We move presses, transformers and machine tools for customers, and we want to build our own low, flat-deck, battery-driven AGV carts for the crews, about 20 a year. Each one has to carry 30 t without rails, with the load's centre up to 1.5 m above the floor and set down within 50 mm of the middle either way. I need a clear load area of at least 2.8 by 1.9 m, a deck no higher than 500 mm, and an outline within 4.3 by 2.6 m, bumpers included. It has to drive sideways and turn on the spot inside a 5 m circle.

The floors belong to our customers, so no wheel may press with more than 4 t in steady travel. Expect dips and humps of 10 mm, ramps of 2%, dust, oil and the odd puddle, all indoors. With a crew member walking alongside it should do at least 20 m/min. On its own, following the magnetic tape that many sites already have, 8 m/min is enough, but it must stop by itself when it touches somebody. I want three hours of driving on a charge, loaded out and empty back, and a full recharge in 12 hours from a 230 V, 16 A socket.

Our own mechanics will look after these carts on site. They must be able to change a worn tyre without taking the drive apart, and to tow a dead cart out of a doorway with the load still on it. Empty, it should stay under 6 t so that an ordinary hall crane can lift it. Aim for the middle of the market: solid and repairable, with no money spent on looks. How and where things get made is up to you.

# The design

**What 30 t asks of a low cart**

I allow 5 t for the cart, so 35 t, or 343 kN, stands on the floor. With rolling drag taken as 2.5%, it needs 8.6 kN on the level and 15.4 kN on the 2% ramp. The hardest structural case is a loaded wheel unit dragged with its wheels locked, at a friction of 0.6.

**Twelve wheels in six units**

The floor limit of 4 t, 39 kN, sets the wheel count. Eight wheels would carry 343 / 8 = 43 kN each, which fails. Twelve carry 28.6 kN. They sit in pairs in six swivelling units, at 1,150 mm either side of the middle and at mid-length, 650 mm off the centre line. The tyres are 300 x 140 mm, which keeps the deck at 430 mm.

**Steering with the drive motors**

Sideways travel needs every unit to swivel. A steering gearmotor per unit would have to turn about 1.4 kN m and would add six drives. Instead, each unit's two wheels, 550 mm apart, steer it by their difference in speed.

At standstill, a wheel under 32.5 kN scrubs with about 0.6 x 32.5 kN x 35 mm = 680 N m. That takes 2.5 kN at the tread, plus 0.8 kN of rolling drag, or about 490 N m at the wheel. A 4 N m servo through 108:1 at 85% gives 367 N m rated and 734 peak. So steering under load uses the short-time peak, while the ramp needs only 193 N m. At 3,000 rpm the cart does 26 m/min.

The swivel works over ±110° and hits steel pins at 115°. Crabbing needs 90° and turning on the spot 61°. The tyres sweep a 373 mm radius, and the nearest frame wall stands 400 mm away.

**Keeping the load equal on a bad floor**

With rigid units, a 10 mm dip would unload a wheel pair, since the treads give only a millimetre or two. A steel spring that holds its force within 10% over 10 mm would need 100 mm of static deflection, and there is no height for that.

So each unit hangs on a hydraulic plunger with ±20 mm of travel. For travel, hoses link the cylinders in three pairs: each front unit with the middle one on its side, and the two rear ones. The cart then rides on three points. With the load 50 mm off both ways, the worst unit carries 65 kN, or 32.5 kN a wheel. A free rocker of ±3° shares that between the two wheels.

Three points cost stability. The nearest tipping line passes 405 mm from the middle, or 350 mm with the load off-centre. The combined centre of gravity lies about 1.32 m up, so the cart tips at 0.27 g. The brakes, with gear losses and rolling drag, give about 0.14 g at full load; a lighter load of the same height stops much harder, which is to be tested. With 5 t aboard the stop reaches about 0.44 g, and wheels lift at 0.43 g. That does not tip the cart over: its centre of gravity, then 0.87 m up and 0.37 m inside the tipping line, would have to rise by √(0.87² + 0.37²) - 0.87 = 0.075 m, and the energy at 0.44 m/s lifts it by only 0.44² / (2 x 9.81) = 0.010 m. At rest the link valves shut, so the deck does not see-saw during loading.

**The cylinder between the wheels**

A 100 mm ram runs at 65 kN / 7,840 mm² = 8.3 MPa, against a relief setting of 16 MPa. The skid puts 39 kN at the floor, up to 353 mm below the ram's flange: 14 kN m, and about 135 MPa in the shank. That is why the ram has a 196 x 24 mm flange with a 14 mm fillet and eleven M12 screws. The ram is C45, hard chromed, in bronze guides. A bought four-point slewing ring, 200 x 360 mm, joins the unit to a 30 mm pad under the deck.

**Wheel, gears and bearings**

A bought 36:1 planetary reducer turns a 24-tooth pinion, an idler and a 72-tooth gear on the hub. The idler moves the motor clear of the cylinder and its trunnions. At peak torque the pinion loads the reducer's shaft with 7.2 kN, where 9 kN is allowed. Each hub runs on two 32212 taper bearings on a fixed 42CrMo4 axle. The wheel is a separate ring on the hub, held by fifteen M10 screws, so a worn tyre comes off without touching gears or bearings, once there is room to draw it off (see the check below).

**A frame of flat plate**

At 20 carts a year, cut plate and welding beat castings, which would need patterns. S355 webs and cross members of 20 mm form a central spine and four cross boxes under a 20 mm deck. Each unit pushes up in the middle of its own well. Between the pad's rim and the walls the deck spans 130 to 180 mm, more only in the well's corners, and bends at roughly 50 MPa in travel. The skid, with 39 kN x 0.43 m = 17 kN m at the pad, adds up to about 100 MPa, against a yield of 345. The pads are screwed on, so no weld warps the ring's seat.

Round pieces are turned from bar, and carrier plates are milled so that axle and gear centres are bored in one set-up. The one moulded piece is the polyurethane tyre, cast onto its wheel.

**Stopping, power and cables**

A pressure-sensitive edge runs all round and stands 35 mm beyond the steel ledge. In automatic travel every wheel is held to 0.15 m/s, or 9 m/min. Allowing 0.1 s to react, the cart rolls 15 mm, and the brakes' own 0.1 g stops it in another 11 mm, which leaves 9 mm for the edge's own switching travel. Full speed would overrun the edge, so it needs a mode key and an enabling switch held by the operator.

The 72 V, 200 Ah battery holds 14.4 kWh and lies in the spine. Bought servo drives, contactors and controllers sit on trays in the two end bays. Each motor has one loom, which winds about 2.4 turns inside the slewing ring and so follows the swivel without a slip ring. Oil enters through a rotary union on the swivel axis.

**Building and servicing it**

The frame is welded and painted first. Each wheel unit is built and leak-tested on the bench, lifted into its well from below and screwed through the deck. Trays, consoles, bumper and battery follow, then oil and bleeding, and the hatches last. Thirteen flush hatches reach battery, controls, valves and unions.

**Check against the brief**

- **Payload, 30 t:** met by calculation for a load spread over the deck, with its centre 1.5 m up and 50 mm off both ways; a load test must confirm it. A machine on small feet needs beams under them.
- **Load area:** met. The plated deck is 3,240 x 2,200 mm. The nose tops beyond it are 4 mm sheet and must not carry load.
- **Deck height:** met, 430 mm, and 450 with the suspension fully out.
- **Outline:** met, 3,840 x 2,340 mm over the bumper.
- **Sideways travel and turning:** met in geometry, in a circle under 4.4 m. Steering torque under load is to be tested, since it depends on floor grip.
- **Wheel load:** met, 32.5 kN on the level and about 34 kN on the ramp. A full brake stop in sideways travel can briefly put about 45 kN on a wheel.
- **Floor, 10 mm:** met within the ±20 mm stroke. The carriers clear the floor by only 25 mm, so higher sills are out.
- **Ramp, 2%:** met, 15.4 kN needed and 29 kN rated.
- **Speed:** met, 26 m/min attended and 9 m/min alone. A magnetic guide sensor under each end reads the tape; how well the cart follows it is to be tested.
- **Stop on contact:** not yet shown. In automatic travel the sum leaves 9 of the edge's 35 mm, but its switching travel and the 0.1 s are still assumed. Both must be settled from the makers' data and then tested; if they don't fit, the edge must be deeper. The edge does not protect at full speed, and the scanners are only an aid: they are not safety-rated and do not see the whole width.
- **Three hours:** to be tested. A mean of 4.5 kW gives 3.2 h; full load at full speed without a break would empty the battery in less than three hours.
- **Recharge:** 10 h at 20 A, plus the final taper; to be tested against 12 h.
- **Tyre change:** missed, though the drive is left whole. With the unit straight, the ledge leaves 60 mm where the wheel needs 98 to clear its hub, so the mechanics should plan on lowering the unit out of its well, which also means parting its hose and looms. The wells must leave each wheel 114 mm, enough to pass the axle's end too, at some angle of its unit; this may cost ledge width or move a wall. At 45° a wheel drawn off that far reaches 426 mm from the unit's axis both along and across the cart, where the middle wells leave 420 and 405.
- **Towing:** met in principle for a cart whose wheels stand in line, to be tested. Eyes screw into the lifting lugs and an outside 24 V battery releases the brakes. The eyes must be rated for a level pull, which DIN 580 eyes are not. The cart tows only along its wheels, so one that dies while turning on the spot stays stuck until its units are turned straight, and a means for that must be added.
- **Empty mass:** 5 t was allowed, but the parts add up to roughly 5.4 t. That is still under 6 t and adds about 1% to the loads above; to be weighed.
- **Dust, oil and puddles:** hatches are sealed and floors drained; to be tested.
- **Cost:** not costed; parts and work must be priced against mid-market carts before release.

The cylinder barrel is thinnest between each trunnion socket and the lower guide's seat. At 240 bar, 1.5 times the relief setting, a wall of thickness t bends there like a clamped disc, with 0.75 x 24 x 30² / t², and takes up to 24 x 60 / t of hoop stress besides. Sockets 22 mm deep would leave 6 mm and 690 MPa. So they are 18 mm deep, which leaves 10 mm and 306 MPa, and the barrel is quenched and tempered 42CrMo4, which yields at about 500 MPa in so thick a bar, where S355 yields at about 285. The trunnion bushes then carry 65 kN / (2 x 50 x 17 mm²) = 38 MPa in travel and about 80 MPa in the skid, which greased bronze bears. Every barrel is pressure-tested at 240 bar before its unit is built, with the ram held in a frame.

Open points, not yet in the model that follows:

- Room in the wells for a tyre change: this holds up the frame, whose walls are welded.
- A means of turning a dead cart's units straight under load.

design.py (build123d, millimetres) builds the pieces and their assembly, and ends with product, the parts list, where each made piece names the folder of its shop programs. Its other words: bodies: what moves as one, the first standing still; joins: how the copies of a body hold; joints: a tree, each at 0 in the pose drawn; stops: copies that meet at the end of a range; couples: gears, screws, belts and cables; rolls: how it runs on the floor; cables: drawn only; order: each copy with the way it comes from, and how far; show: about six seconds of the product at work; along: threaded on before the wire is fixed; carries: the load of its use; yearly: how many are made in a year; spec: the ratings, loads, sizes and flows of such a product; drives: what moves each axis; tools: tool points with their payload; tolerances: datums, sizes and fits that matter, by piece. Part 1 of 5:

FILE: design.py
"""Heavy-load flat-deck AGV cart, 30 t: a welded plate frame on six two-wheel drive units with hydraulic suspension."""

import math

from build123d import *


# ---- Body
LENGTH, WIDTH, DECK_Z = 3700, 2200, 430
HALF_L, HALF_W = LENGTH / 2, WIDTH / 2
FRAME_X = 1620  # seam between frame and nose
CORNER_CUT, CORNER_R = 100, 90
UNIT_X, UNIT_Y = 1150, 650
SLOT_L, SLOT_H, SLOT_Z = 610, 110, 185
GRILLE_X, GRILLE_Z, GRILLE_PITCH, GRILLE_SLOT = 280, 175, 24, (12, 45)
LEDGE_Z, LEDGE_T, LEDGE_W, LEDGE_OUT = 85, 8, 80, 35
BUMPER_H, BUMPER_R, BUMPER_OUT = 40, 16, 70
SILL_Z = LEDGE_Z + LEDGE_T
CONDUIT_D, CONDUIT_Y, CONDUIT_Z, TIE_SPAN = 25, 1073, 140, 420

# ---- Frame
DECK_T, SIDE_T, WEB_T, FLOOR_T, PAD_T = 20, 12, 20, 12, 30
UNDER_Z, INNER_Y = DECK_Z - DECK_T, HALF_W - SIDE_T
PAD_Z = UNDER_Z - PAD_T
SPINE_Y, OUTRIGGER_X, CROSS_X = 210, 430, 730  # inner faces of webs, outriggers and cross members
END_X, BAY_X, WEB_Y = FRAME_X - WEB_T, CROSS_X + WEB_T, SPINE_Y + WEB_T
DECK_SEAM_X = CROSS_X + WEB_T / 2  # the deck is longer than the laser's table
WELD_LAND = 10
SEAM_BEVEL, SEAM_FACE, SEAM_GAP = 30, 2, 6  # the deck's V seams: degrees a side, root face, and root gap over the cross member
SEAM_RUNS = [(-INNER_Y, -SPINE_Y, SEAM_GAP / 2), (-SPINE_Y, SPINE_Y, 0), (SPINE_Y, INNER_Y, SEAM_GAP / 2)]  # the plates butt over the spine, which sets the gap
BAY_MID = (BAY_X + END_X) / 2
SPLICE, SPLICE_Z = (200, 280), 250  # behind the joint of two side plates
# Openings in the deck: length, width, and how far the screws stand off the middle line
BATTERY_HATCH, CONTROL_HATCH, BOX_HATCH = (1300, 450, 150), (700, 450, 150), (700, 240, 70)
HATCH_GAP, HATCH_R, HATCH_SEAL, UNIT_HATCH_D = 4, 20, (6, 12), 270  # the foam seal is squeezed by a third
HATCH_BAR_W, HATCH_SCREW_IN = 70, 20
BOX_X, BOX_Y, BOX_FRAME, BOX_CLEAR = (OUTRIGGER_X + WEB_T + CROSS_X) / 2, 660, (760, 260), (620, 200)  # the four cross boxes
FLOOR_DRAIN_D = 12
TROUGH_Y, TROUGH_H = 168, 150  # walls that guide the battery and part it from the cables
TRUNK_Z, TRUNK_SLOT = 320, (340, 70)  # cable way along the spine
LOOM_X, LOOM_Z, LOOM_SLOT = 985, 355, (220, 50)  # cable way from an end bay to a wheel well
HOSE_Z, HOSE_HOLE = 340, 30
BOX_WAY_X, BOX_WAY = 625, (170, 70)  # cable way out of a cross box
REACH_AT, REACH_HOLE = (700, 215), (220, 130)  # hand hole from a cross box to a middle unit's grease nipples
TIE_ROD_D = 16
RAIL, RAIL_T, RAIL_HOLE_IN, RAIL_HOLE_D = 40, 4, 24, 7.5  # aluminium angle behind the bumper
SIDE_RAIL_L, END_RAIL_L, RAIL_OUT, RAIL_GAP = 3300, 1800, 5, 12
RAIL_IN = RAIL_HOLE_IN - RAIL_OUT
SIDE_RAIL_SCREWS = [440 * (k - 3.5) for k in range(8)]
END_RAIL_SCREWS = [550 * (k - 1.5) for k in range(4)]
EDGE_CARRIER_T, SIDE_EDGE_SCREWS, END_EDGE_SCREWS = 8, [s * x for s in (-1, 1) for x in (280, 560, 840, 1460)], [480 * (k - 1.5) for k in range(4)]
EDGE_GAP = 6  # between the eight strips of the safety edge: it takes up the scatter of the welded frame
EDGE_LEAD_IN, EDGE_LEAD_D, CORNER_SCREW_IN = 15, 12, 36  # from a rail's end: the hole for a strip's plug, and a corner strip's screw
EDGE_WASHER = (5.3, 15, 2)  # DIN 7349, over the rails' wide holes

# ---- Noses
SKIN_T, PANEL_T, BEND_R = 4, 3, 4
POD_Y, NOSE_Z = 570, DECK_Z - SKIN_T
RECESS_Y, RECESS_W, RECESS_Z, RECESS_H, RECESS_DEPTH = 772, 355, 175, 185, 130
LINER_W, LINER_H = RECESS_W + 2 * BEND_R, RECESS_H + BEND_R
SLOPE, KNEE_Z, PANEL_RUN, SKIRT_H, PANEL_W = 20, 150, 297, 56, 2 * POD_Y - 4
NOTCH_X = 1744  # the console's top edge
PANEL_SCREWS, PANEL_WASHER = [(x, 278) for x in (-420, 0, 420)], (8.4, 24, 2)
SKIRT_SCREW_Y, SKIRT_SCREW_Z, SLIT, SLIT_Z = 300, 118, (180, 12), 122
CONSOLE_BAR, TAB = (30, 8), 40
DISPLAY, SCREEN, DISPLAY_AT = (205, 145), (155, 90), (0, 145)
DISPLAY_CUT, DISPLAY_SCREWS = (170, 120), [(x, y) for x in (-95, 95) for y in (-55, 55)]
SOCKET_AT, SOCKET, SOCKET_CUT, SOCKET_SPAN = (-525, 125), (70, 75), 40, 56
ISOLATOR_AT, ISOLATOR, ISOLATOR_POLE_X = (110, 215), (70, 70, 60), 22  # in the far console
FUSE_AT, RELEASE_AT, RESCUE_AT = (230, 215), (400, 125), (500, 125)  # in the far console, where no load covers them: control fuse, brake release key and its 24 V inlet
BUTTONS_AT = [(480, 72), (430, 72)]
BUTTON_HOLE = 22.5  # IEC 60947-5-1 panel hole
STOP_Z, LAMP_Z, LAMP, LAMP_SCREW_Y = 368, 225, (78, 206, 36), 84
STOP_PLATE_D, STOP_PLATE_T = 64, 3
STOP_OPENING, STOP_PLATE_SCREWS = 42, [(-26.5, 0), (26.5, 0)]  # the wired button passes the opening with its nut
LENS, LENS_PITCH = (64, 22), 31
SOUNDER_Y, SOUNDER_D, SOUNDER_PITCH = -64, 3, 6
LUG_AT, LUG_T, LUG_R, LUG_HOLE = (1755, 990), 40, 45, 45
LUG_THREAD, LUG_BEVEL = 36, 8  # for a DIN 580 eye, to lift or tow the cart; the weld preparation
SCANNER_AT, RADIO_AT, SENSOR_SPAN = (1808, 812), (1815, -735), 90
GUIDE_X, GUIDE_SPAN = 1740, 180  # magnetic guide sensor
POD_WAY, POD_WAY_D = (1670, 220), 50
HAND_HOLE_AT, HAND_HOLE_D = (1700, 985), 120  # reaches the mouth of the conduit
FLOOR_WAY, FLOOR_WAY_D = (GUIDE_X, 0), 20
WALL_UNIT_Z, WALL_UNIT_SPAN = 180, 260  # charger or I/O module on an end member

# ---- Swivel
RING_IN, RING_RACE, RING_OUT, RING_H, RING_STEP = 200, 280, 360, 45, 5
PAD_SEAT, PLATE_SEAT = 3, 2  # milled recesses that seat and centre the two races
RING_Z = PAD_Z + PAD_SEAT - RING_H - RING_STEP
PLATE_T, PLATE_D, PLATE_BORE, EAR_R, RAM_SEAT, PLATE_SINK = 25, 376, 130, 30, 2, 14
PLATE_TOP, PLATE_ISLAND = RING_Z + PLATE_SEAT, RING_RACE - 4
PLATE_Z = PLATE_TOP - PLATE_T
PAD_D, DUCT_W, DUCT_H = 540, 60, 20
DUCT_Z = UNDER_Z - DUCT_H + 9
LOOP_X, LOOP_D, LOOP_NOTCH = 100, 62, 70  # the motor looms drop through a notch of the ram's flange and a keyhole of the swivel plate
MOTOR_CABLE, HOSE, CABLE_LANE, CLIP_H = 12, 14, 15, 18
DUCT_LANES, HOSE_LANE, COMB_X, COMB_T, COMB_SQUEEZE = (17, 0), -19, -125, 12, 2.5  # looms and hose in the pad's duct
DRUM_D, DRUM_H, DRUM_BORE = 100, 28, 46  # the looms wind round it
PLATE_CLIPS = [(185, s * CABLE_LANE) for s in (1, -1)]
SIDE_CLIPS = [(s * 60, -113) for s in (1, -1)]  # on the inner face of a carrier side
# Clamps under the deck, from a unit's axis: for the sensor leads round the pad and before the wall, and for a corner unit's two looms
RIM_CLIP_R, RIM_CLIP_ANGLES, WEB_CLIP, OUTRIGGER_CLIP, LOOM_CLIPS = 288, (126, 162), (-115, 335), (-350, 55), [(-315, 140), (-331, 170)]
SWIVEL, SWITCH_ANGLE, STOP_R, STOP_D, STOP_SHANK, STOP_H = 115, 110, 215, 30, 25, 32
STOP_ANGLE = SWIVEL + 2 * math.degrees(math.asin(STOP_D / 2 / STOP_R))
SWITCH_SCREW_R = (242, 256)
MODULE, BACKLASH, ROOT_R, PINION_ROOT_R = 3, 0.15, 1, 1.3
RING_TEETH, ENCODER_TEETH, ENCODER_ANGLE = 126, 21, 150
RING_TEETH_Z, RING_FACE, RING_NIPPLE_Z = 24, 16, 13  # a grease gun's coupler has 22 mm between the teeth and the swivel plate
ENCODER_R = MODULE * (RING_TEETH + ENCODER_TEETH) / 2
ENCODER_D, ENCODER_H, ENCODER_SHAFT, ENCODER_PLATE_T = 38, 24, 8, 4
ENCODER_FEET, ENCODER_SETTING = [(15, -40), (15, 40)], 4  # slots, to set the mesh
ENCODER_PINION_Z, ENCODER_HUB, ENCODER_FACE = 345, 12, 14
UNION_ARM, ARM_NOTCH = (114, 20), (60, 23)  # the union's arm floats in a notch of the pad

# ---- Suspension: a plunger cylinder, heights at mid-stroke
STROKE, ROCK = 20, 3  # each way
RAM_D, RAM_PLAY, RAM_Z = 100, 0.08, 100
RAM_FLANGE_D, RAM_FLANGE_T, RAM_FILLET = 196, 24, 14
RAM_TOP = PLATE_TOP - RAM_SEAT + RAM_FLANGE_T
PORT, PORT_PITCH, PORT_DEPTH, OIL_WAY, OIL_ROOM = 18, 1.5, 16, 14, 20  # ISO 9974 oil port
RELIEF_BAR = 160  # about twice the pressure under the rated load
BARREL_D, BARREL_FLAT, BARREL_Z, BARREL_TOP = 190, 88, 70, PLATE_Z - STROKE
BARREL_BORE, GUIDE_D, GUIDE_L, ROD_SEAL_D, ROD_SEAL_H, WIPER_H = 102, 120, 30, 115, 10, 8
BACKUP_BORE, BACKUP_T = 100.3, 3  # closes the gap behind the rod seal
LOW_GUIDE_Z, TOP_GUIDE_Z = 122, BARREL_TOP - WIPER_H - GUIDE_L
PLUG_THREAD, PLUG_PITCH, PLUG_L, PLUG_NECK, PLUG_NECK_L, PLUG_SEAT = 125, 2, 20, 122, 4.2, 127
PLUG_D, PLUG_T, PLUG_CUP, PLUG_PINS, PLUG_PIN_HOLE = 160, 14, 104, [(-55, 0), (55, 0)], (10, 8)
KEY_Z, KEY_W, KEY_L, KEY_DEPTH, KEY_HEAD, KEY_HEAD_R, KEY_SCREW_Y = 223, 24, 36, 12, (60, 40, 10), 6, 22
KEY_PLAY = 0.05
BLEED_ANGLE, BLEED_Z = 45, 118  # at the top of the oil room
PIN_D, PIN_HEAD, PIN_HEAD_T, SOCKET_D, SOCKET_DEPTH = 50, 90, 8, 60, 18  # trunnion, H8/f7; the socket leaves 10 mm of wall to the lower guide's seat
THRUST_D, THRUST_T = 70, 3.5
PRESS = 0.06  # interference of pressed steel and bronze

# ---- Carrier and wheel: stations along the axle, from the middle of the unit
WHEEL_D, TREAD_W, TREAD_T, TREAD_EDGE, WHEEL_Y = 300, 140, 24, 6, 205
AXLE_Z, WHEEL_END = WHEEL_D / 2, WHEEL_Y + TREAD_W
CARRIER_T, CARRIER_Y, CHEEK_X, CHEEK_T, CHEEK_Z = 25, 130, 92, 30, (80, 200)
CHEEK_SCREW_Z, CHEEK_DOWEL_Z = (-52, 32), (-24, 4)  # from the axle
FACE_Y = CARRIER_Y + CARRIER_T
GEAR_SIDE, SIDE_R = [(-135, -125), (110, -125), (310, -55), (310, 55), (110, 125), (-135, 125)], 30
FLANGE_Y, FLANGE_D, AXLE_D, JOURNAL_D = 99.5, 160, 80, 60  # the flange meets the barrel at the rocker's end
BEARING_D, BEARING_T, INNER_CONE_Y, OUTER_CONE_Y = 110, 29.75, 202, 305  # ISO 355 32212
NUT_D, NUT_T, AXLE_END = 80, 13, 319  # M60 x 2 locknut
NECK_D, NECK_Y, HUB_BORE, DISH_D, DISH_Y = 160, 179, 98, 220, 330
HUB_D, HUB_END = 158, 303  # the wheel's seat, which the cover's seal slips over
HUB_CIRCLE, WHEEL_HOLES = 135, 16  # one hole takes the dowel; the screws in the others carry the wheel's load by friction
CAP_D, CAP_H, CAP_SPIGOT = 116, 18, 10
CAP_PLUG, CAP_PLUG_L, CAP_PLUG_HEAD = 30, 16, (36, 4)  # DIN 908
WHEEL_TEETH, IDLER_TEETH, PINION_TEETH, REDUCTION = 72, 30, 24, 36
IDLER_X = MODULE * (WHEEL_TEETH + IDLER_TEETH) / 2
MOTOR_X = IDLER_X + MODULE * (IDLER_TEETH + PINION_TEETH) / 2
RATIO = REDUCTION * WHEEL_TEETH / PINION_TEETH
GEAR_Y, GEAR_W, GEAR_BORE = 159, 28, 100
IDLER_BEARING, IDLER_LIP = (25, 52, 20.6), 3  # 3205
CLIP_D, CLIP_T = 55, 2  # DIN 472 ring for a 52 bore
IDLER_SHANK, IDLER_COLLAR, IDLER_PIN_END = 30, 34, 197
PINION_Y, PINION_HUB, SHAFT_D, SHAFT_L, SHAFT_KEY = 145, 56, 32, 50, 10  # DIN 6885 key; the mesh, 7.2 kN at peak torque, lies 3 mm past mid-shaft
COVER_T, COVER_ROOM, COVER_SEAL_D, COVER_SEAL_T, COVER_LIP_D = 47, 35, 180, 10, 168
COVER_POCKETS = [(0, 230), (IDLER_X, 104), (MOTOR_X, 88)]
COVER_SCREWS = [(x, s * y) for x, y in ((-102, 97), (102, 97), (205, 72)) for s in (-1, 1)] + [(294, 0)]
COVER_DOWEL, COVER_NIPPLE = (140, -85), (MOTOR_X, -32)
COVER_RELIEF = (SHAFT_D + 6, PINION_Y + SHAFT_L - FACE_Y + 2)  # for the end of the reducer's shaft
COVER_PIN_D, COVER_PIN_DEPTH = IDLER_BEARING[0] + 0.05, IDLER_PIN_END - FACE_Y + 1
REDUCER_SQ, REDUCER_PILOT, REDUCER_L, REDUCER_JOURNAL = 102, 90, 140, 45
MOTOR_SQ, MOTOR_PILOT, MOTOR_SHAFT, MOTOR_L, MOTOR_FLANGE = 80, 70, 19, 195, 10
MOTOR_KEY = 6  # DIN 6885 key of the motor's shaft
MOTOR_PLUG, MOTOR_PLUG_D, MOTOR_PLUG_H = 65, 24, 30
MOTOR_NM, MOTOR_RPM, EFFICIENCY = 4, 3000, 0.85

# ---- Supply and controls
BATTERY, BATTERY_SCREWS = (1000, 320, 280), [(x, y) for x in (-520, 520) for y in (-120, 120)]
BATTERY_POLE_Y, BATTERY_POLE_L, BATTERY_LUGS = 85, 25, [(x, y) for x in (-400, 400) for y in (-110, 110)]
# On the floors of the cross boxes: valve blocks, power pack and height sensors
OIL_X, OIL_FOOT_T = 620, 10
BLOCK, BLOCK_Y, BLOCK_PORTS, BLOCK_PLUGS = (200, 120, 60), (480, 760), [(82, 0), (78, 44), (78, -44), (50, 0)], [(-33, 48), (-33, -48)]
PUMP, PUMP_Y = (260, 180, 220), 760
GAUGE, GAUGE_AT, GAUGE_WINDOW = (50, 40, 40), (600, 935), 24
TRAY, TRAY_T, TRAY_R, MOUNT_H = (610, 380, 50), 5, 5, 20
TRAY_Z = SILL_Z + MOUNT_H + TRAY_T
TRAY_MOUNTS = [(x, y) for x in (-280, 280) for y in (-160, 160)]
FOOT_T, FOOT_OUT = 4, 10  # of the bought cases
# Cases in the trays: size, and place from the tray's middle
SERVO_DRIVE, SERVO_DRIVES_AT = (170, 110, 60), [((-170, 120), 0), ((-170, -120), 180), ((-170, 0), 0)]
BOARD, BOARD_T, BOARD_AT, STANDOFF_H = (150, 100), 1.6, (195, -110), 12
BOARD_HOLES, BOARD_HOLE_D, BOARD_R = [(x, y) for x in (-69, 69) for y in (-44, 44)] + [(0, -29), (0, 29)], 3.2, 3
BOARD_PLUGS = {"supply": (-52.5, 41), "feedback": (-31.5, 41), "permit": (31.5, 41), "signals": (52.5, 41), "lamp 1": (10.5, -41), "lamp 2": (31.5, -41), "horn": (52.5, -41),
               **{name: (15 * k - 55, -41) for k, name in enumerate(("drive 1", "drive 2", "drive 3", "contactors"))}}
SMALL_CASE = (64, 44, 40)
POWER_CASES = {"Distribution block": ((200, 70, 50), (-20, 0), 90), "Fuse holder": ((110, 40, 45), (190, 150), 0),
               "Contactor 1": ((56, 56, 70), (142, 80), 0), "Contactor 2": ((56, 56, 70), (60, 100), 90),
               "Precharge unit": ((60, 40, 30), (242, 80), 0), "Converter": ((150, 90, 55), (195, 0), 0),
               "Charger fuse": ((70, 26, 30), (85, -115), 90), "Logic fuse block 1": (SMALL_CASE, (58, -3), 90), "Brake release relay 1": (SMALL_CASE, (42, -115), 90)}
CONTROL_CASES = {"Vehicle controller": ((180, 130, 55), (150, 95), 0), "Safety controller": ((190, 90, 70), (0, -30), 90),
                 "Logic fuse block 2": (SMALL_CASE, (110, -15), 0), "Brake release relay 2": (SMALL_CASE, (230, -15), 0)}


def circle(d, count, start=0):
    """Points on a bolt circle."""
    return [polar(d / 2, start + 360 * k / count) for k in range(count)]


def polar(r, angle):
    return r * math.cos(math.radians(angle)), r * math.sin(math.radians(angle))


def shifted(points, by):
    return [(x + by[0], y + by[1]) for x, y in points]


def frame(origin, x, z):
    return Plane(origin, x_dir=x, z_dir=z).location


def spot(place, *xyz):
    return list((place * Pos(*xyz)).position)


def way(place, *xyz):
    return [round(b - a, 6) for a, b in zip(place.position, spot(place, *xyz))]


# ---- Hole patterns, all of them
RING_SCREWS, PLATE_SCREWS = circle(236, 8, 22.5), circle(328, 8, 22.5)
PAD_SCREWS, UNIT_HATCH_SCREWS, DRUM_SCREWS = circle(340, 8, 22.5), circle(232, 2, 90), circle(68, 2)
DRAINS, DRAIN_D = circle(240, 4, 45), 6.5
PAD_HOLD_DOWNS = circle(480, 4, 45)
RAM_SCREW_R, RAM_SCREW_STEP = 82, 29
RAM_SCREWS, RAM_DOWEL = [polar(RAM_SCREW_R, 180 + k * RAM_SCREW_STEP) for k in range(-5, 6)], polar(RAM_SCREW_R, 180 - RAM_SCREW_STEP / 2)
AXLE_SCREWS, PIN_SCREWS = circle(125, 4, 45), circle(70, 3, 270)
GEAR_SCREWS, GEAR_DOWEL, WHEEL_SCREWS = circle(HUB_CIRCLE, 6, 30), polar(HUB_CIRCLE / 2, 0), circle(HUB_CIRCLE, WHEEL_HOLES)[1:]
REDUCER_SCREWS, MOTOR_SCREWS, ENCODER_SCREWS = circle(120, 4, 45), circle(90, 4, 45), circle(30, 3)
KEY_SCREWS = [(-KEY_SCREW_Y, 0), (KEY_SCREW_Y, 0)]
FIXED_STOPS = [polar(STOP_R, s * STOP_ANGLE) for s in (1, -1)]
SWITCH_SCREWS = [polar(r, s * SWITCH_ANGLE) for s in (1, -1) for r in SWITCH_SCREW_R]
ENCODER = Rot(0, 0, ENCODER_ANGLE) * Pos(ENCODER_R, 0, 0)
ENCODER_PAD_SCREWS = [tuple(spot(ENCODER, x, y, 0)[:2]) for x, y in ENCODER_FEET]
CHEEK_SCREWS, CHEEK_DOWELS = ([(s * (CHEEK_X + CHEEK_T / 2), -z) for s in (1, -1) for z in heights] for heights in (CHEEK_SCREW_Z, CHEEK_DOWEL_Z))
WALL_UNIT_SCREWS = [(s * WALL_UNIT_SPAN / 2, WALL_UNIT_Z) for s in (1, -1)]
EARTH_AT, LUG_SHEET, EARTH_LUG_L, WASHER_T = (-300, 180), 1, 20, 0.6
STUD_AT, STUD_D, STUD_L = (-400, 100), 5, 12  # bonds the console that carries the mains inlet
HORN_SPAN = 130
HORN_SCREWS = [(GRILLE_X + s * HORN_SPAN / 2, GRILLE_Z) for s in (1, -1)]
GUIDE_SCREWS = [(GUIDE_X, s * GUIDE_SPAN / 2) for s in (1, -1)]
PITCH = {3: 0.5, 4: 0.7, 5: 0.8, 6: 1, 8: 1.25, 10: 1.5, 12: 1.75, 16: 2, 18: PORT_PITCH, 22: 1.5, 30: 1.5, 36: 4}
CLEAR = {3: 3.4, 4: 4.5, 5: 5.5, 6: 6.6, 8: 9, 10: 11, 12: 13.5, 16: 17.5}
COUNTERBORE = {6: (11, 7), 8: (15, 9), 10: (18, 11), 12: (20, 13), 16: (26, 17)}
COUNTERSINK = {3: 6.7, 10: 22.4, 16: 33.6}  # ISO 10642
TAP_DEPTH = {"drum": 12, "key": 14, "wheel": 20, "cheek": 36, "horn": 7, "switch": 10, "clip": 10, "nipple": 8}
DOWEL_DEPTH, LEAD_IN = 14, 1
DOWEL, SMALL_DOWEL, TIGHT, EASY = 10, 8, -0.02, 0.03  # a dowel sits tight in one piece and slips into the other


def hatch_screws(opening):
    length, _, y = opening
    return [(sx * (length / 2 - HATCH_SCREW_IN), sy * y) for sx in (-1, 1) for sy in (-1, 1)]


def feet(size):
    """Screw holes in the two feet of a bought case."""
    return [(s * (size[0] / 2 + FOOT_OUT), 0) for s in (-1, 1)]


def plan(places, points=((0, 0),)):
    return [tuple(spot(place, x, y, 0)[:2]) for place in places for x, y in points]


def tray_screws(cases):
    spots = [(SERVO_DRIVE, *at) for at in SERVO_DRIVES_AT] + list(cases.values())
    return [xy for size, at, turn in spots for xy in plan([Pos(*at) * Rot(0, 0, turn)], feet(size))]


def sensor_screws(at):
    """In a recess liner, from the middle of its front edge."""
    return [(at[0] - HALF_L + SKIN_T, at[1] - math.copysign(RECESS_Y, at[1]) + s * SENSOR_SPAN / 2) for s in (-1, 1)]


# ---- Units and cross boxes in plan. The two middle units turn their ducts toward the cross box that serves them.
ENDS = [Location(), Rot(0, 0, 180)]  # front at +x, rear with the display
HANDS = (1, -1)
QUARTERS = [(e, s) for e in range(2) for s in HANDS]
UNITS = [ENDS[e] * Pos(UNIT_X, s * UNIT_Y, 0) for e, s in QUARTERS] + [end * Pos(0, UNIT_Y, 0) * Rot(0, 0, 180) for end in ENDS]
BOXES = [ENDS[e] * Pos(BOX_X, s * BOX_Y, 0) * Rot(0, 0, 90) for e, s in QUARTERS]
BLOCKS = [ENDS[e] * Pos(OIL_X, s * BLOCK_Y[0], SILL_Z) * Rot(0, 0, 90 * s) for e, s in QUARTERS] + [end * Pos(OIL_X, BLOCK_Y[1], SILL_Z) * Rot(0, 0, -90) for end in ENDS]
POWER_PACK = Pos(BOX_X, -PUMP_Y, SILL_Z) * Rot(0, 0, 90)
GAUGES = [ENDS[e] * Pos(GAUGE_AT[0], s * GAUGE_AT[1], SILL_Z) for e, s in QUARTERS]
OIL_SCREWS, GAUGE_SCREWS = plan(BLOCKS, feet(BLOCK)) + plan([POWER_PACK], feet(PUMP)), plan(GAUGES, feet(GAUGE))

# ---- Sketches and features that many pieces share
BASE = (Align.CENTER, Align.CENTER, Align.MIN)
HANG = (Align.CENTER, Align.CENTER, Align.MAX)
CUT = Mode.SUBTRACT


def section(points, z0=0):
    """Half section (radius, z) of a turned piece; z0 is the station of its origin."""
    with BuildSketch(Plane.XZ) as s:
        with BuildLine():
            Polyline(*[(r, z - z0) for r, z in points], close=True)
        make_face()
    return s.sketch


def sleeve(bore, outer, z0, z1, edge=0):
    """Points of a ring's half section, with its edges broken."""
    a, b = bore / 2, outer / 2
    if not edge:
        return [(a, z0), (b, z0), (b, z1), (a, z1)]
    return [(a + edge, z0), (b - edge, z0), (b, z0 + edge), (b, z1 - edge), (b - edge, z1), (a + edge, z1), (a, z1 - edge), (a, z0 + edge)]


def span(x0, x1, y0, y1, mode=Mode.ADD):
    with Locations(((x0 + x1) / 2, (y0 + y1) / 2)):
        Rectangle(abs(x1 - x0), abs(y1 - y0), mode=mode)


def openings(points, d):
    with Locations(*points):
        Circle(d / 2, mode=CUT)


def oblong(at, size):
    with Locations(at):
        SlotOverall(*size, mode=CUT)


def post(points, d, z0, z1, mode=Mode.ADD, on=Location()):
    with Locations(*[on * Pos(x, y, z0) for x, y in points]):
        Cylinder(d / 2, z1 - z0, align=BASE, mode=mode)


def holes(points, d, z0, z1, on=Location()):
    post(points, d, z0, z1, CUT, on)


def block(points, size, z0, mode=Mode.ADD):
    with Locations(*[(x, y, z0) for x, y in points]):
        Box(*size, align=BASE, mode=mode)


def drill_point(d):
    return d / 2 / math.tan(math.radians(59))


def blind(face, points, d, depth):
    """Drilled holes that end in the drill's point, in the face whose z points out of the piece."""
    holes(points, d, -depth, 0, face)
    with Locations(*[face * Pos(x, y, -depth) * Rot(180, 0, 0) for x, y in points]):
        Cone(d / 2, 0, drill_point(d), align=BASE, mode=CUT)


def core(m):
    return round(m - PITCH[m] + 0.01, 1)


def tapped(face, points, m, depth):
    blind(face, points, core(m), depth + 3 * PITCH[m])
    holes(points, m, -depth, 0, face)


def seat_bore(face, at, d, depth, edge=LEAD_IN):
    """A bored seat with its lead-in."""
    holes([at], d, -depth, 0, face)
    with Locations(face * Pos(*at)):
        Cone(d / 2, d / 2 + edge, edge, align=HANG, mode=CUT)


def counterbored(face, points, m, through):
    holes(points, CLEAR[m], -through, 0, face)
    holes(points, COUNTERBORE[m][0], -COUNTERBORE[m][1], 0, face)


def countersunk(face, points, m, through):
    holes(points, CLEAR[m], -through, 0, face)
    with Locations(*[face * Pos(x, y) for x, y in points]):
        Cone(CLEAR[m] / 2, COUNTERSINK[m] / 2, (COUNTERSINK[m] - CLEAR[m]) / 2, align=HANG, mode=CUT)


def top(z):
    return Pos(0, 0, z)


def under(z):
    """A face that looks down; a pattern on it is mirrored in y."""
    return Pos(0, 0, z) * Rot(180, 0, 0)


def flipped(points):
    return [(x, -y) for x, y in points]


def body_outline(out=0):
    """The cart's plan, grown by out."""
    a, b, cut = HALF_L + out, HALF_W + out, CORNER_CUT + out * (2 - math.sqrt(2))
    with BuildSketch() as s:
        Polygon((a, cut - b), (a, b - cut), (a - cut, b), (cut - a, b), (-a, b - cut), (-a, cut - b), (cut - a, -b), (a - cut, -b), align=None)
        fillet(s.vertices(), CORNER_R + out)
    return s.sketch


def gear_outline(teeth, root_r=0):
    """Involute teeth, 20 degrees, with one tooth on +x."""
    pitch, pressure = MODULE * teeth / 2, math.radians(20)
    base, tip, root = pitch * math.cos(pressure), pitch + MODULE, pitch - 1.25 * MODULE
    involute = lambda a: math.tan(a) - a
    half = lambda r: math.degrees((math.pi * MODULE / 2 - BACKLASH) / (2 * pitch) + involute(pressure) - involute(math.acos(min(base / r, 1))))
    start, step, edges = max(base, root), 360 / teeth, []
    flank = [start, (start + tip) / 2, tip]
    for k in range(teeth):
        a = k * step
        for s in (-1, 1):
            edges.append(Edge.make_three_point_arc(*[polar(r, a + s * half(r)) for r in flank]))
            if start > root:
                edges.append(Edge.make_line(polar(root, a + s * half(start)), polar(start, a + s * half(start))))
        edges.append(Edge.make_three_point_arc(*[polar(tip, a + s * half(tip)) for s in (-1, 0, 1)]))
        edges.append(Edge.make_three_point_arc(*[polar(root, b) for b in (a + half(start), a + step / 2, a + step - half(start))]))
    face = Face(Wire(edges))
    return face.fillet_2d(root_r, [v for v in face.vertices() if math.hypot(v.X, v.Y) < root + 0.01]) if root_r else face


def tip_d(teeth):
    return MODULE * (teeth + 2)


def channel(plane, width, height, t, r):
    """Section of a bent U, outer sizes, standing on its back."""
    with BuildSketch(plane) as s:
        with Locations((0, height)):
            RectangleRounded(width, 2 * height, r + t)
            RectangleRounded(width - 2 * t, 2 * height - 2 * t, r, mode=CUT)
        span(-width, width, height, 3 * height, CUT)
    return s.sketch


# ---- Frame. Upright plates lie flat, with y as the height above the floor.
END_DECK_UNITS = [Pos(UNIT_X - BAY_MID, s * UNIT_Y, 0) for s in HANDS]


def clip_at(xy, hand, turn):
    """A clamp on that side of a unit; the cable runs along its x, toward the drive."""
    return Pos(xy[0], hand * xy[1]) * Rot(0, 0, hand * turn)


RIM_CLIPS = {hand: [clip_at(polar(RIM_CLIP_R, angle), hand, angle + 90) for angle in RIM_CLIP_ANGLES] for hand in HANDS}
MIDDLE_DECK_CLIPS = [unit * clip for unit in UNITS[4:] for hand in HANDS for clip in RIM_CLIPS[hand] + [clip_at(OUTRIGGER_CLIP, hand, 180)]]
END_DECK_CLIPS = [unit * clip for unit, s in zip(END_DECK_UNITS, HANDS) for clip in RIM_CLIPS[1] + RIM_CLIPS[-1] + [clip_at(xy, -s, 90) for xy in [WEB_CLIP, *LOOM_CLIPS]]]


def weld_edge(x, side):
    """Prepares the edge of a deck plate that looks toward side, for the seam at x. The weld that fills the groove flush is left out"""
    slope = (DECK_T - SEAM_FACE) * math.tan(math.radians(SEAM_BEVEL))
    for y0, y1, gap in SEAM_RUNS:
        with BuildSketch(Plane.XZ.offset(-y0)) as s:
            with BuildLine():
                Polyline(*[(x - side * by, z) for by, z in ((-1, 0), (gap, 0), (gap, SEAM_FACE), (gap + slope, DECK_T), (-1, DECK_T))], close=True)
            make_face()
        extrude(s.sketch, amount=y1 - y0, dir=(0, 1, 0), mode=CUT)


def make_middle_deck():
    with BuildPart() as p:
        with BuildSketch():
            Rectangle(2 * DECK_SEAM_X, 2 * INNER_Y)
            RectangleRounded(*BATTERY_HATCH[:2], HATCH_R, mode=CUT)
            with Locations(*BOXES):
                RectangleRounded(*BOX_HATCH[:2], HATCH_R, mode=CUT)
            openings(plan(UNITS[4:]), UNIT_HATCH_D)
        extrude(amount=DECK_T)
        for side in HANDS:
            weld_edge(side * DECK_SEAM_X, side)
        countersunk(top(DECK_T), plan(UNITS[4:], PAD_SCREWS), 16, DECK_T)
        tapped(under(0), flipped(plan(MIDDLE_DECK_CLIPS)), 6, TAP_DEPTH["clip"])
    return p.part


def make_end_deck():
    with BuildPart() as p:
        with BuildSketch():
            span(DECK_SEAM_X - BAY_MID, FRAME_X - BAY_MID, -INNER_Y, INNER_Y)
            RectangleRounded(*CONTROL_HATCH[:2], HATCH_R, mode=CUT)
            openings(plan(END_DECK_UNITS), UNIT_HATCH_D)
        extrude(amount=DECK_T)
        weld_edge(DECK_SEAM_X - BAY_MID, -1)
        countersunk(top(DECK_T), plan(END_DECK_UNITS, PAD_SCREWS), 16, DECK_T)
        tapped(under(0), flipped(plan(END_DECK_CLIPS)), 6, TAP_DEPTH["clip"])
    return p.part


def hatch_outline(opening, gap=HATCH_GAP):
    with BuildSketch() as s:
        if opening:
            RectangleRounded(opening[0] - 2 * gap, opening[1] - 2 * gap, HATCH_R - gap)
        else:
            Circle(UNIT_HATCH_D / 2 - gap)
    return s.sketch


def hatch(opening=None):
    """Lies flush, steel on steel; round over a wheel unit. The plugged M10 hole in the middle takes a lifting eye."""
    with BuildPart() as p:
        extrude(hatch_outline(opening), amount=DECK_T)
        holes([(0, 0)], 10, 0, DECK_T)
        countersunk(top(DECK_T), hatch_screws(opening) if opening else UNIT_HATCH_SCREWS, 10, DECK_T)
    return p.part


def make_battery_hatch():
    return hatch(BATTERY_HATCH)


def make_control_hatch():
    return hatch(CONTROL_HATCH)


def make_box_hatch():
    return hatch(BOX_HATCH)


def make_unit_hatch():
    return hatch()


def hatch_seal(opening=None):
    """Stuck round the hatch's edge, and drawn into the deck that it presses on."""
    with BuildPart() as p:
        extrude(hatch_outline(opening, HATCH_GAP - HATCH_SEAL[0]), amount=HATCH_SEAL[1] / 2, both=True)
        extrude(hatch_outline(opening), amount=HATCH_SEAL[1] / 2, both=True, mode=CUT)
    return p.part


def make_box_frame():
    """Welded under the deck: it carries a box hatch and stiffens the opening."""
    with BuildPart() as p:
        with BuildSketch():
            RectangleRounded(*BOX_FRAME, HATCH_R)
            RectangleRounded(*BOX_CLEAR, HATCH_R, mode=CUT)
            openings(hatch_screws(BOX_HATCH), 10)
        extrude(amount=WEB_T)
    return p.part


HATCH_BAR_SCREWS = [(-HATCH_SCREW_IN, s * BATTERY_HATCH[2]) for s in (-1, 1)]


def make_hatch_bar():
    with BuildPart() as p:
        with BuildSketch():
            span(-HATCH_BAR_W + 30, 30, 1 - SPINE_Y, SPINE_Y - 1)
            openings(HATCH_BAR_SCREWS, 10)
        extrude(amount=WEB_T)
    return p.part


def side_plate(grille):
    """Half a side: the whole is longer than the laser's table, so two are welded to a splice plate"""
    with BuildPart() as p:
        with BuildSketch():
            span(0, FRAME_X, SILL_Z, DECK_Z)
            with Locations((UNIT_X, SLOT_Z)):
                RectangleRounded(SLOT_L, SLOT_H, 6, mode=CUT)
            if grille:
                with Locations((GRILLE_X, GRILLE_Z)), GridLocations(GRILLE_PITCH, 0, 4, 1):
                    SlotOverall(GRILLE_SLOT[1], GRILLE_SLOT[0], rotation=90, mode=CUT)
        extrude(amount=SIDE_T)
        if grille:
            tapped(under(0), flipped(HORN_SCREWS), 4, TAP_DEPTH["horn"])
    return p.part


def make_side_plate():
    return side_plate(False)


def make_grille_side_plate():
    return side_plate(True)


def make_splice_plate():
    with BuildPart() as p:
        with BuildSketch():
            RectangleRounded(*SPLICE, 20)
        extrude(amount=SIDE_T)
    return p.part


def conduit_notches(sides):
    with Locations(*[(s * (CONDUIT_Y + CONDUIT_D / 2), CONDUIT_Z) for s in sides]):
        SlotCenterToCenter(CONDUIT_D, CONDUIT_D + 1, mode=CUT)


HOSE_WAYS = [(s * UNIT_Y + HOSE_LANE, HOSE_Z) for s in HANDS]


def make_cross_member():
    with BuildPart() as p:
        with BuildSketch():
            span(-INNER_Y, INNER_Y, SILL_Z, UNDER_Z)
            oblong((0, TRUNK_Z), TRUNK_SLOT)
            openings(HOSE_WAYS, HOSE_HOLE)
            conduit_notches((-1, 1))
        extrude(amount=WEB_T)
    return p.part


def make_end_member():
    with BuildPart() as p:
        with BuildSketch():
            span(-INNER_Y, INNER_Y, SILL_Z, UNDER_Z)
            oblong((0, TRUNK_Z), TRUNK_SLOT)
            openings(WALL_UNIT_SCREWS + [EARTH_AT], 5)
            conduit_notches((-1, 1))
        extrude(amount=WEB_T)
    return p.part


def make_outrigger():
    with BuildPart() as p:
        with BuildSketch():
            span(WEB_Y, INNER_Y, SILL_Z, UNDER_Z)
            oblong((UNIT_Y, LOOM_Z), LOOM_SLOT)
            oblong(REACH_AT, REACH_HOLE)
            conduit_notches((1,))
        extrude(amount=WEB_T)
    return p.part


def make_middle_web():
    with BuildPart() as p:
        with BuildSketch():
            span(-CROSS_X, CROSS_X, SILL_Z, UNDER_Z)
            for s in HANDS:
                oblong((s * BOX_WAY_X, TRUNK_Z), BOX_WAY)
        extrude(amount=WEB_T)
    return p.part


def make_end_web():
    with BuildPart() as p:
        with BuildSketch():
            span(BAY_X, END_X, SILL_Z, UNDER_Z)
            oblong((LOOM_X, LOOM_Z), LOOM_SLOT)
        extrude(amount=WEB_T)
    return p.part


MIDDLE_DRAINS = [(sx * x, sy * y) for sx in HANDS for sy in HANDS for x, y in ((CROSS_X - 30, 100), (OUTRIGGER_X + 70, WEB_Y + 40), (OUTRIGGER_X + 70, 1000))]
END_DRAINS = [(sx * 390, sy * 170) for sx in HANDS for sy in HANDS]


def make_middle_floor():
    """Closes the spine and the four cross boxes from below."""
    edge = HALF_W + LEDGE_OUT - LEDGE_W
    with BuildPart() as p:
        with BuildSketch() as s:
            Rectangle(2 * DECK_SEAM_X, 2 * edge)
            for side in (-1, 1):
                span(WELD_LAND - OUTRIGGER_X, OUTRIGGER_X - WELD_LAND, side * (WEB_Y + WELD_LAND), side * edge, CUT)
            fillet([v for v in s.vertices() if abs(v.Y) < edge - 1], 40)
            openings(BATTERY_SCREWS + OIL_SCREWS, 10)
            openings(GAUGE_SCREWS, 5)
            openings(plan(GAUGES), GAUGE_WINDOW)
            openings(MIDDLE_DRAINS, FLOOR_DRAIN_D)
        extrude(amount=FLOOR_T)
    return p.part


def make_end_floor():
    with BuildPart() as p:
        with BuildSketch():
            span(DECK_SEAM_X - BAY_MID, END_X - BAY_MID, -WEB_Y - WELD_LAND, WEB_Y + WELD_LAND)
            openings(TRAY_MOUNTS, 6)
            openings(END_DRAINS, FLOOR_DRAIN_D)
        extrude(amount=FLOOR_T)
    return p.part


def make_trough_wall():
    with BuildPart() as p:
        with BuildSketch() as s:
            span(-BATTERY[0] / 2, BATTERY[0] / 2, SILL_Z, SILL_Z + TROUGH_H)
            fillet(s.vertices().group_by(Axis.Y)[-1], 30)
        extrude(amount=LEDGE_T)
    return p.part


def pad_outline():
    with BuildSketch() as s:
        Circle(PAD_D / 2)
        openings([(0, 0)], RING_IN)
        with Locations(ENCODER * Pos(PAD_D / 8, 0)):
            SlotCenterToCenter(PAD_D / 4, ENCODER_D + 8, mode=CUT)
    return s.sketch


DUCT_X, DUCT_L = -(PAD_D + RING_IN) / 4, (PAD_D - RING_IN) / 2 + 2 * DUCT_W


def make_wheel_pad():
    """Screwed under the deck, so that no weld warps the ring's seat; the deck closes the duct for hose and looms from above."""
    with BuildPart() as p:
        extrude(pad_outline(), amount=PAD_T)
        seat_bore(under(0), (0, 0), RING_RACE, PAD_SEAT)
        with BuildSketch(Plane.XY.offset(PAD_T)):
            with Locations((DUCT_X, 0)):
                SlotOverall(DUCT_L, DUCT_W)
            with Locations((RING_IN / 2, 0)):
                SlotOverall(*ARM_NOTCH)
        extrude(amount=-DUCT_H, mode=CUT)
        holes(RING_SCREWS + PAD_SCREWS, 16, 0, PAD_T)
        holes(UNIT_HATCH_SCREWS, 10, 0, PAD_T)
        holes(FIXED_STOPS, STOP_SHANK, 0, PAD_T)
        holes(ENCODER_PAD_SCREWS, 6, 0, PAD_T)
        holes(PAD_HOLD_DOWNS, DRAIN_D, 0, PAD_T)
        tapped(under(0), flipped(SWITCH_SCREWS), 4, TAP_DEPTH["switch"])
    return p.part


def make_duct_comb():
    """Grips looms and hose where the coil begins; the deck squeezes it."""
    with BuildPart() as p:
        with BuildSketch():
            span(-DUCT_W / 2, DUCT_W / 2, 0, DUCT_H + COMB_SQUEEZE)
            for lane, d in [(lane, MOTOR_CABLE) for lane in DUCT_LANES] + [(HOSE_LANE, HOSE)]:
                with Locations((lane, 0)):
                    SlotCenterToCenter(2 * (DUCT_Z - UNDER_Z + DUCT_H), d - 1, rotation=90, mode=CUT)
        extrude(amount=COMB_T)
    return p.part


LEDGE_SCREWS = [(x, LEDGE_W / 2 - LEDGE_OUT - RAIL_IN) for x in SIDE_RAIL_SCREWS]


def make_ledge():
    with BuildPart() as p:
        Box(2 * END_X, LEDGE_W, LEDGE_T, align=BASE)
        holes(LEDGE_SCREWS, 6, 0, LEDGE_T)
    return p.part


def make_tie_rod():
    with BuildPart() as p:
        Cylinder(TIE_ROD_D / 2, END_X - BAY_X)
    return p.part


def edge_leads(length):
    return [s * (length / 2 - EDGE_LEAD_IN) for s in (-1, 1)]


def rail(length, screws, edge_screws):
    with BuildPart() as p:
        with BuildSketch(Plane.YZ):
            span(0, RAIL, 0, RAIL_T)
            span(0, RAIL_T, 0, RAIL)
        extrude(amount=length / 2, both=True)
        holes([(x, RAIL_HOLE_IN) for x in screws], RAIL_HOLE_D, 0, RAIL_T)
        holes([(x, BUMPER_H / 2) for x in edge_screws], RAIL_HOLE_D, -RAIL_T, 0, Plane.XZ.location)
        holes([(x, BUMPER_H / 2) for x in edge_leads(length)], EDGE_LEAD_D, -RAIL_T, 0, Plane.XZ.location)
    return p.part


def make_side_rail():
    return rail(SIDE_RAIL_L, SIDE_RAIL_SCREWS, SIDE_EDGE_SCREWS)


def make_end_rail():
    return rail(END_RAIL_L, END_RAIL_SCREWS, END_EDGE_SCREWS)


RAIL_Y, RAIL_X = HALF_W + RAIL_OUT, HALF_L + RAIL_OUT
CORNER_RAIL_L = RAIL_X - SIDE_RAIL_L / 2 - RAIL_GAP


def on_rail(stations):
    """Places on the outer face of a straight rail, with z inward."""
    return [frame((x, 0, BUMPER_H / 2), (1, 0, 0), (0, 1, 0)) for x in stations]


def on_corner_rail(inset):
    """The same on the two legs of a corner rail, inset from their ends."""
    return [frame((inset - CORNER_RAIL_L, 0, BUMPER_H / 2), (1, 0, 0), (0, -1, 0)), frame((0, inset - CORNER_RAIL_L, BUMPER_H / 2), (0, 1, 0), (-1, 0, 0))]


def corner_band(inside, outside, leg, nose=0):
    """What runs round a corner between two distances from the body; the origin is at the uncut corner of the rails' outer face."""
    outer, inner = (Pos(-RAIL_X, -RAIL_Y) * body_outline(out) for out in (outside, inside))
    with BuildPart() as p:
        extrude(outer, amount=BUMPER_H)
        if nose:
            fillet(p.edges().filter_by(Plane.XY), nose)
        extrude(inner, amount=BUMPER_H, mode=CUT)
        block([(0, 0)], (2 * leg, 2 * leg, BUMPER_H), 0, Mode.INTERSECT)
    return p.part


def make_corner_rail():
    """Backs the safety edge round a corner."""
    band = corner_band(RAIL_OUT - RAIL_T, RAIL_OUT, CORNER_RAIL_L)
    with BuildPart() as p:
        add(band)
        for inset, d in ((CORNER_SCREW_IN, RAIL_HOLE_D), (EDGE_LEAD_IN, EDGE_LEAD_D)):
            with Locations(*on_corner_rail(inset)):
                Cylinder(d / 2, RAIL_T, align=BASE, mode=CUT)
    return p.part


# Each strip of the bought safety edge is screwed to one rail only, and goes on from outside. Its carrier, a C-profile with sliding slot nuts, is drawn solid
SIDE_TAPS, END_TAPS, CORNER_TAPS = on_rail(SIDE_EDGE_SCREWS), on_rail(END_EDGE_SCREWS), on_corner_rail(CORNER_SCREW_IN)
EDGE_OVER, EDGE_TAP_DEPTH = (RAIL_GAP - EDGE_GAP) / 2, EDGE_CARRIER_T - 1


def edge_carrier(rail_length, faces):
    with BuildPart() as p:
        block([(0, -EDGE_CARRIER_T / 2)], (rail_length + 2 * EDGE_OVER, EDGE_CARRIER_T, BUMPER_H), 0)
        with Locations(*faces):
            Cylinder(2.5, EDGE_TAP_DEPTH, align=HANG, mode=CUT)
    return p.part


def safety_edge(rail_length):
    with BuildPart() as p:
        with BuildSketch(Plane.YZ) as s:
            span(RAIL_OUT - BUMPER_OUT, -EDGE_CARRIER_T, 0, BUMPER_H)
            fillet(s.vertices().group_by(Axis.X)[0], BUMPER_R)
        extrude(amount=rail_length / 2 + EDGE_OVER, both=True)
    return p.part


def make_corner_edge_carrier():
    band = corner_band(RAIL_OUT, RAIL_OUT + EDGE_CARRIER_T, CORNER_RAIL_L + EDGE_OVER)
    with BuildPart() as p:
        add(band)
        with Locations(*CORNER_TAPS):
            Cylinder(2.5, EDGE_TAP_DEPTH, align=HANG, mode=CUT)
    return p.part


def make_corner_safety_edge():
    return corner_band(RAIL_OUT + EDGE_CARRIER_T, BUMPER_OUT, CORNER_RAIL_L + EDGE_OVER, BUMPER_R)


# ---- Noses. Top and floor keep the cart's plan coordinates.
def make_nose_top():
    outline = body_outline()
    with BuildPart() as p:
        with BuildSketch():
            add(outline)
            span(-LENGTH, FRAME_X, -WIDTH, WIDTH, CUT)
            span(NOTCH_X, LENGTH, -POD_Y, POD_Y, CUT)
            openings([LUG_AT, *flipped([LUG_AT])], LUG_HOLE)
        extrude(amount=SKIN_T)
    return p.part


NOSE_RAIL_SCREWS = [(HALF_L - RAIL_IN, y) for y in END_RAIL_SCREWS]


def make_nose_floor():
    outline = body_outline(LEDGE_OUT)
    with BuildPart() as p:
        with BuildSketch():
            add(outline)
            span(-LENGTH, END_X, -WIDTH, WIDTH, CUT)
            openings([HAND_HOLE_AT, *flipped([HAND_HOLE_AT])], HAND_HOLE_D)
            openings([FLOOR_WAY], FLOOR_WAY_D)
            openings(NOSE_RAIL_SCREWS, 6)
            openings(GUIDE_SCREWS, 5)
        extrude(amount=LEDGE_T)
    return p.part


def corner(origin, hand=1):
    """The flat of a cut corner: y up, z outward."""
    return frame((origin[0] - CORNER_CUT / 2, hand * (origin[1] - CORNER_CUT / 2), 0), (-hand, 1, 0), (1, hand, 0))


LAMP_SCREWS = [(0, s * LAMP_SCREW_Y) for s in (-1, 1)]
CORNER_SCREWS = {4: shifted(LAMP_SCREWS, (0, LAMP_Z)), 3: shifted(STOP_PLATE_SCREWS, (0, STOP_Z))}
LAMP_WAY_Y, LAMP_WAY_D = -55, 14


def corner_shell(hand):
    """Wraps a corner from the side seam to the console; the origin is on the floor, under the uncut corner."""
    outer, inner, flat = body_outline(), body_outline(-SKIN_T), corner((0, 0))
    with BuildPart() as p:
        with BuildSketch(Plane.XY.offset(SILL_Z)):
            with Locations((-HALF_L, -HALF_W)):
                add(outer)
                add(inner, mode=CUT)
            span(FRAME_X - HALF_L, 1, POD_Y - HALF_W, 1, Mode.INTERSECT)
        extrude(amount=NOSE_Z - SILL_Z)
        with BuildSketch(Plane.YZ):
            with Locations((RECESS_Y - HALF_W, RECESS_Z + RECESS_H / 2)):
                RectangleRounded(RECESS_W, RECESS_H, 3)
        extrude(amount=-SKIN_T, mode=CUT)
        holes([(0, STOP_Z)], STOP_OPENING, -SKIN_T, 0, flat)
        holes([(0, LAMP_Z + LAMP_WAY_Y)], LAMP_WAY_D, -SKIN_T, 0, flat)
        for m, points in CORNER_SCREWS.items():
            holes(points, m, -SKIN_T, 0, flat)
        if hand < 0:
            mirror(about=Plane.XZ, mode=Mode.REPLACE)
    return p.part


def make_left_corner():
    return corner_shell(1)


def make_right_corner():
    return corner_shell(-1)


def make_stop_plate():
    """The stop button is fixed to it and wired outside the cart."""
    with BuildPart() as p:
        Cylinder(STOP_PLATE_D / 2, STOP_PLATE_T, align=BASE)
        holes([(0, 0)], BUTTON_HOLE, 0, STOP_PLATE_T)
        countersunk(top(STOP_PLATE_T), STOP_PLATE_SCREWS, 3, STOP_PLATE_T)
    return p.part

def make_pod_wall():
    with BuildPart() as p:
        with BuildSketch():
            span(FRAME_X, HALF_L - SKIN_T, SILL_Z, NOSE_Z)
            openings([POD_WAY], POD_WAY_D)
        extrude(amount=SKIN_T)
    return p.part


LINER_DEPTH, LINER_NICK = RECESS_DEPTH - SKIN_T, 5  # the nick clears the bend of the hood


def liner(sensor):
    """Floor and walls of a recess."""
    with BuildPart() as p:
        extrude(channel(Plane.YZ, LINER_W + 2 * SKIN_T, LINER_H + SKIN_T, SKIN_T, BEND_R), amount=LINER_DEPTH, dir=(-1, 0, 0))
        chamfer(p.edges().filter_by(Axis.Y).group_by(Axis.Z)[-1].group_by(Axis.X)[0], LINER_NICK)
        holes(sensor_screws(sensor), 4, 0, SKIN_T)
    return p.part


def make_scanner_liner():
    return liner(SCANNER_AT)


def make_radio_liner():
    return liner(RADIO_AT)


HOOD_W, HOOD_H, HOOD_WAY_Z, HOOD_WAY = LINER_W + 4 * SKIN_T, LINER_H + 3 * SKIN_T, 22, (100, 14)


def make_recess_hood():
    """Roof and back of a recess; the origin is on top, in the middle of the front edge."""
    with BuildPart() as p:
        with BuildSketch(Plane.XZ) as s:
            span(-RECESS_DEPTH, 0, -HOOD_H, 0)
            span(-LINER_DEPTH, 0, -HOOD_H, -SKIN_T, CUT)
            fillet(s.vertices().sort_by_distance((-RECESS_DEPTH, 0, 0))[0], BEND_R + SKIN_T)
            fillet(s.vertices().sort_by_distance((-LINER_DEPTH, -SKIN_T, 0))[0], BEND_R)
        extrude(amount=HOOD_W / 2, both=True)
        with BuildSketch(Plane.YZ.offset(-RECESS_DEPTH)):
            with Locations((0, HOOD_WAY_Z - HOOD_H)):
                SlotOverall(*HOOD_WAY)
        extrude(amount=SKIN_T, mode=CUT)
    return p.part


def lug_outline():
    with BuildSketch() as s:
        Circle(LUG_R)
        span(FRAME_X - LUG_AT[0], 0, -LUG_R, LUG_R)
    return s.sketch


def make_lifting_lug():
    with BuildPart() as p:
        extrude(lug_outline(), amount=LUG_T)
        chamfer(p.faces().sort_by(Axis.X)[0].edges().filter_by(Axis.Y), LUG_BEVEL)
        holes([(0, 0)], LUG_THREAD, 0, LUG_T)
    return p.part


SKIRT = Rot(SLOPE, 0, 0)
SKIRT_SCREWS = [(s * SKIRT_SCREW_Y, SKIRT_SCREW_Z - KNEE_Z) for s in (-1, 1)]
SOCKET_SCREWS = [(0, s * SOCKET_SPAN / 2) for s in (-1, 1)]


def console_openings(display):
    """Where the flanged devices sit, and where the 22 mm ones."""
    return ([SOCKET_AT], BUTTONS_AT) if display else ([SOCKET_AT, ISOLATOR_AT, RESCUE_AT], [DISPLAY_AT, RELEASE_AT, FUSE_AT])


def console(display):
    """The sloping face lies in z = 0, with the origin at the knee and y up the slope."""
    knee = PANEL_T * math.tan(math.radians(SLOPE / 2))
    hem = Vector(polar(SKIRT_H, 180 + SLOPE))
    sockets, buttons = console_openings(display)
    with BuildPart() as p:
        with BuildSketch(Plane.YZ) as s:
            with BuildLine():
                Polyline((PANEL_RUN, 0), (0, 0), hem, hem + Vector(polar(PANEL_T, SLOPE - 90)), (knee, -PANEL_T), (PANEL_RUN, -PANEL_T), close=True)
            make_face()
            fillet(s.vertices().sort_by_distance((0, 0, 0))[0], BEND_R + PANEL_T)
            fillet(s.vertices().sort_by_distance((knee, -PANEL_T, 0))[0], BEND_R)
        extrude(amount=PANEL_W / 2, both=True)
        with BuildSketch(Plane(SKIRT)):
            with Locations((0, SLIT_Z - KNEE_Z)):
                SlotOverall(*SLIT)
        extrude(amount=-PANEL_T, mode=CUT)
        holes(SKIRT_SCREWS, CLEAR[8], -PANEL_T, 0, SKIRT)
        holes(PANEL_SCREWS, CLEAR[8], -PANEL_T, 0)
        for centre in sockets:
            holes([centre], SOCKET_CUT, -PANEL_T, 0)
            holes(shifted(SOCKET_SCREWS, centre), CLEAR[4], -PANEL_T, 0)
        holes(buttons, BUTTON_HOLE, -PANEL_T, 0)
        if display:
            block([DISPLAY_AT], (*DISPLAY_CUT, PANEL_T), -PANEL_T, CUT)
            holes(shifted(DISPLAY_SCREWS, DISPLAY_AT), CLEAR[4], -PANEL_T, 0)
        else:
            holes([STUD_AT], STUD_D, -PANEL_T, 0)
    return p.part


def make_display_console():
    return console(True)


def make_supply_console():
    """At the far end, with the key switch, the battery isolator, the control fuse, the mains inlet, and the brake release with its inlet"""
    return console(False)


CONSOLE_BAR_SCREWS = [(x, 0) for x, _ in PANEL_SCREWS]


def make_console_bar():
    with BuildPart() as p:
        Box(2 * POD_Y, *CONSOLE_BAR, align=BASE)
        holes(CONSOLE_BAR_SCREWS, 8, 0, CONSOLE_BAR[1])
    return p.part


TAB_SCREW = (0, SKIRT_SCREW_Z - SILL_Z)


def make_console_tab():
    with BuildPart() as p:
        with BuildSketch():
            span(-TAB / 2, TAB / 2, 0, TAB)
            openings([TAB_SCREW], 8)
        extrude(amount=LEDGE_T)
    return p.part


def tray(cases):
    length, width, height = TRAY
    bend = TRAY_R + TRAY_T
    with BuildPart() as p:
        extrude(channel(Plane.YZ, width, height, TRAY_T, TRAY_R), amount=length / 2 - bend, both=True)
        extrude(channel(Plane.XZ, length, height, TRAY_T, TRAY_R), amount=width / 2 - bend, both=True)
        holes(TRAY_MOUNTS, CLEAR[6], 0, TRAY_T)
        holes(tray_screws(cases), 5, 0, TRAY_T)
        holes(shifted(BOARD_HOLES, BOARD_AT), 4.2, 0, TRAY_T)
    return p.part


def make_power_tray():
    return tray(POWER_CASES)


def make_control_tray():
    return tray(CONTROL_CASES)


def make_stop_board():
    with BuildPart() as p:
        with BuildSketch():
            RectangleRounded(*BOARD, BOARD_R)
            openings(BOARD_HOLES, BOARD_HOLE_D)
        extrude(amount=BOARD_T)
    return p.part


# ---- Swivel and suspension
def swivel_plate_outline():
    with BuildSketch() as s:
        Circle(PLATE_D / 2)
        SlotCenterPoint((STOP_R / 2, 0), (STOP_R, 0), 2 * EAR_R)
        SlotCenterPoint((LOOP_X / 2, 0), (LOOP_X, 0), LOOP_D, mode=CUT)
        openings([(0, 0)], PLATE_BORE)
    return s.sketch


def make_swivel_plate():
    """The ring's outer race stands in a groove on top, and the ram's flange in a seat within it."""
    groove = [(PLATE_ISLAND / 2, 0), (PLATE_ISLAND / 2, -PLATE_SEAT), (RING_OUT / 2, -PLATE_SEAT), (RING_OUT / 2, -LEAD_IN), (RING_OUT / 2 + LEAD_IN, 0)]
    with BuildPart() as p:
        extrude(swivel_plate_outline(), amount=PLATE_T)
        revolve(section(groove, -PLATE_T), Axis.Z, mode=CUT)
        seat_bore(top(PLATE_T), (0, 0), RAM_FLANGE_D, RAM_SEAT)
        holes([(STOP_R, 0)], STOP_SHANK, 0, PLATE_T)
        holes(DRAINS, DRAIN_D, 0, PLATE_T)
        counterbored(under(0), RAM_SCREWS, 12, PLATE_T)
        holes([RAM_DOWEL], DOWEL + TIGHT, 0, PLATE_T)
        holes(PLATE_SCREWS, CLEAR[16], 0, PLATE_T)
        holes(PLATE_SCREWS, COUNTERBORE[16][0], 0, PLATE_SINK)
        tapped(under(0), PLATE_CLIPS, 6, TAP_DEPTH["clip"])
    return p.part


DRUM_PROFILE = [(DRUM_BORE / 2, 0), (DRUM_D / 2, 0), (DRUM_D / 2, DRUM_H - 3), (DRUM_D / 2 - 3, DRUM_H), (DRUM_BORE / 2, DRUM_H)]


def make_loom_drum():
    """Stands on the ram and keeps the looms at their least radius."""
    with BuildPart() as p:
        revolve(section(DRUM_PROFILE), Axis.Z)
        counterbored(top(DRUM_H), DRUM_SCREWS, 6, DRUM_H)
    return p.part
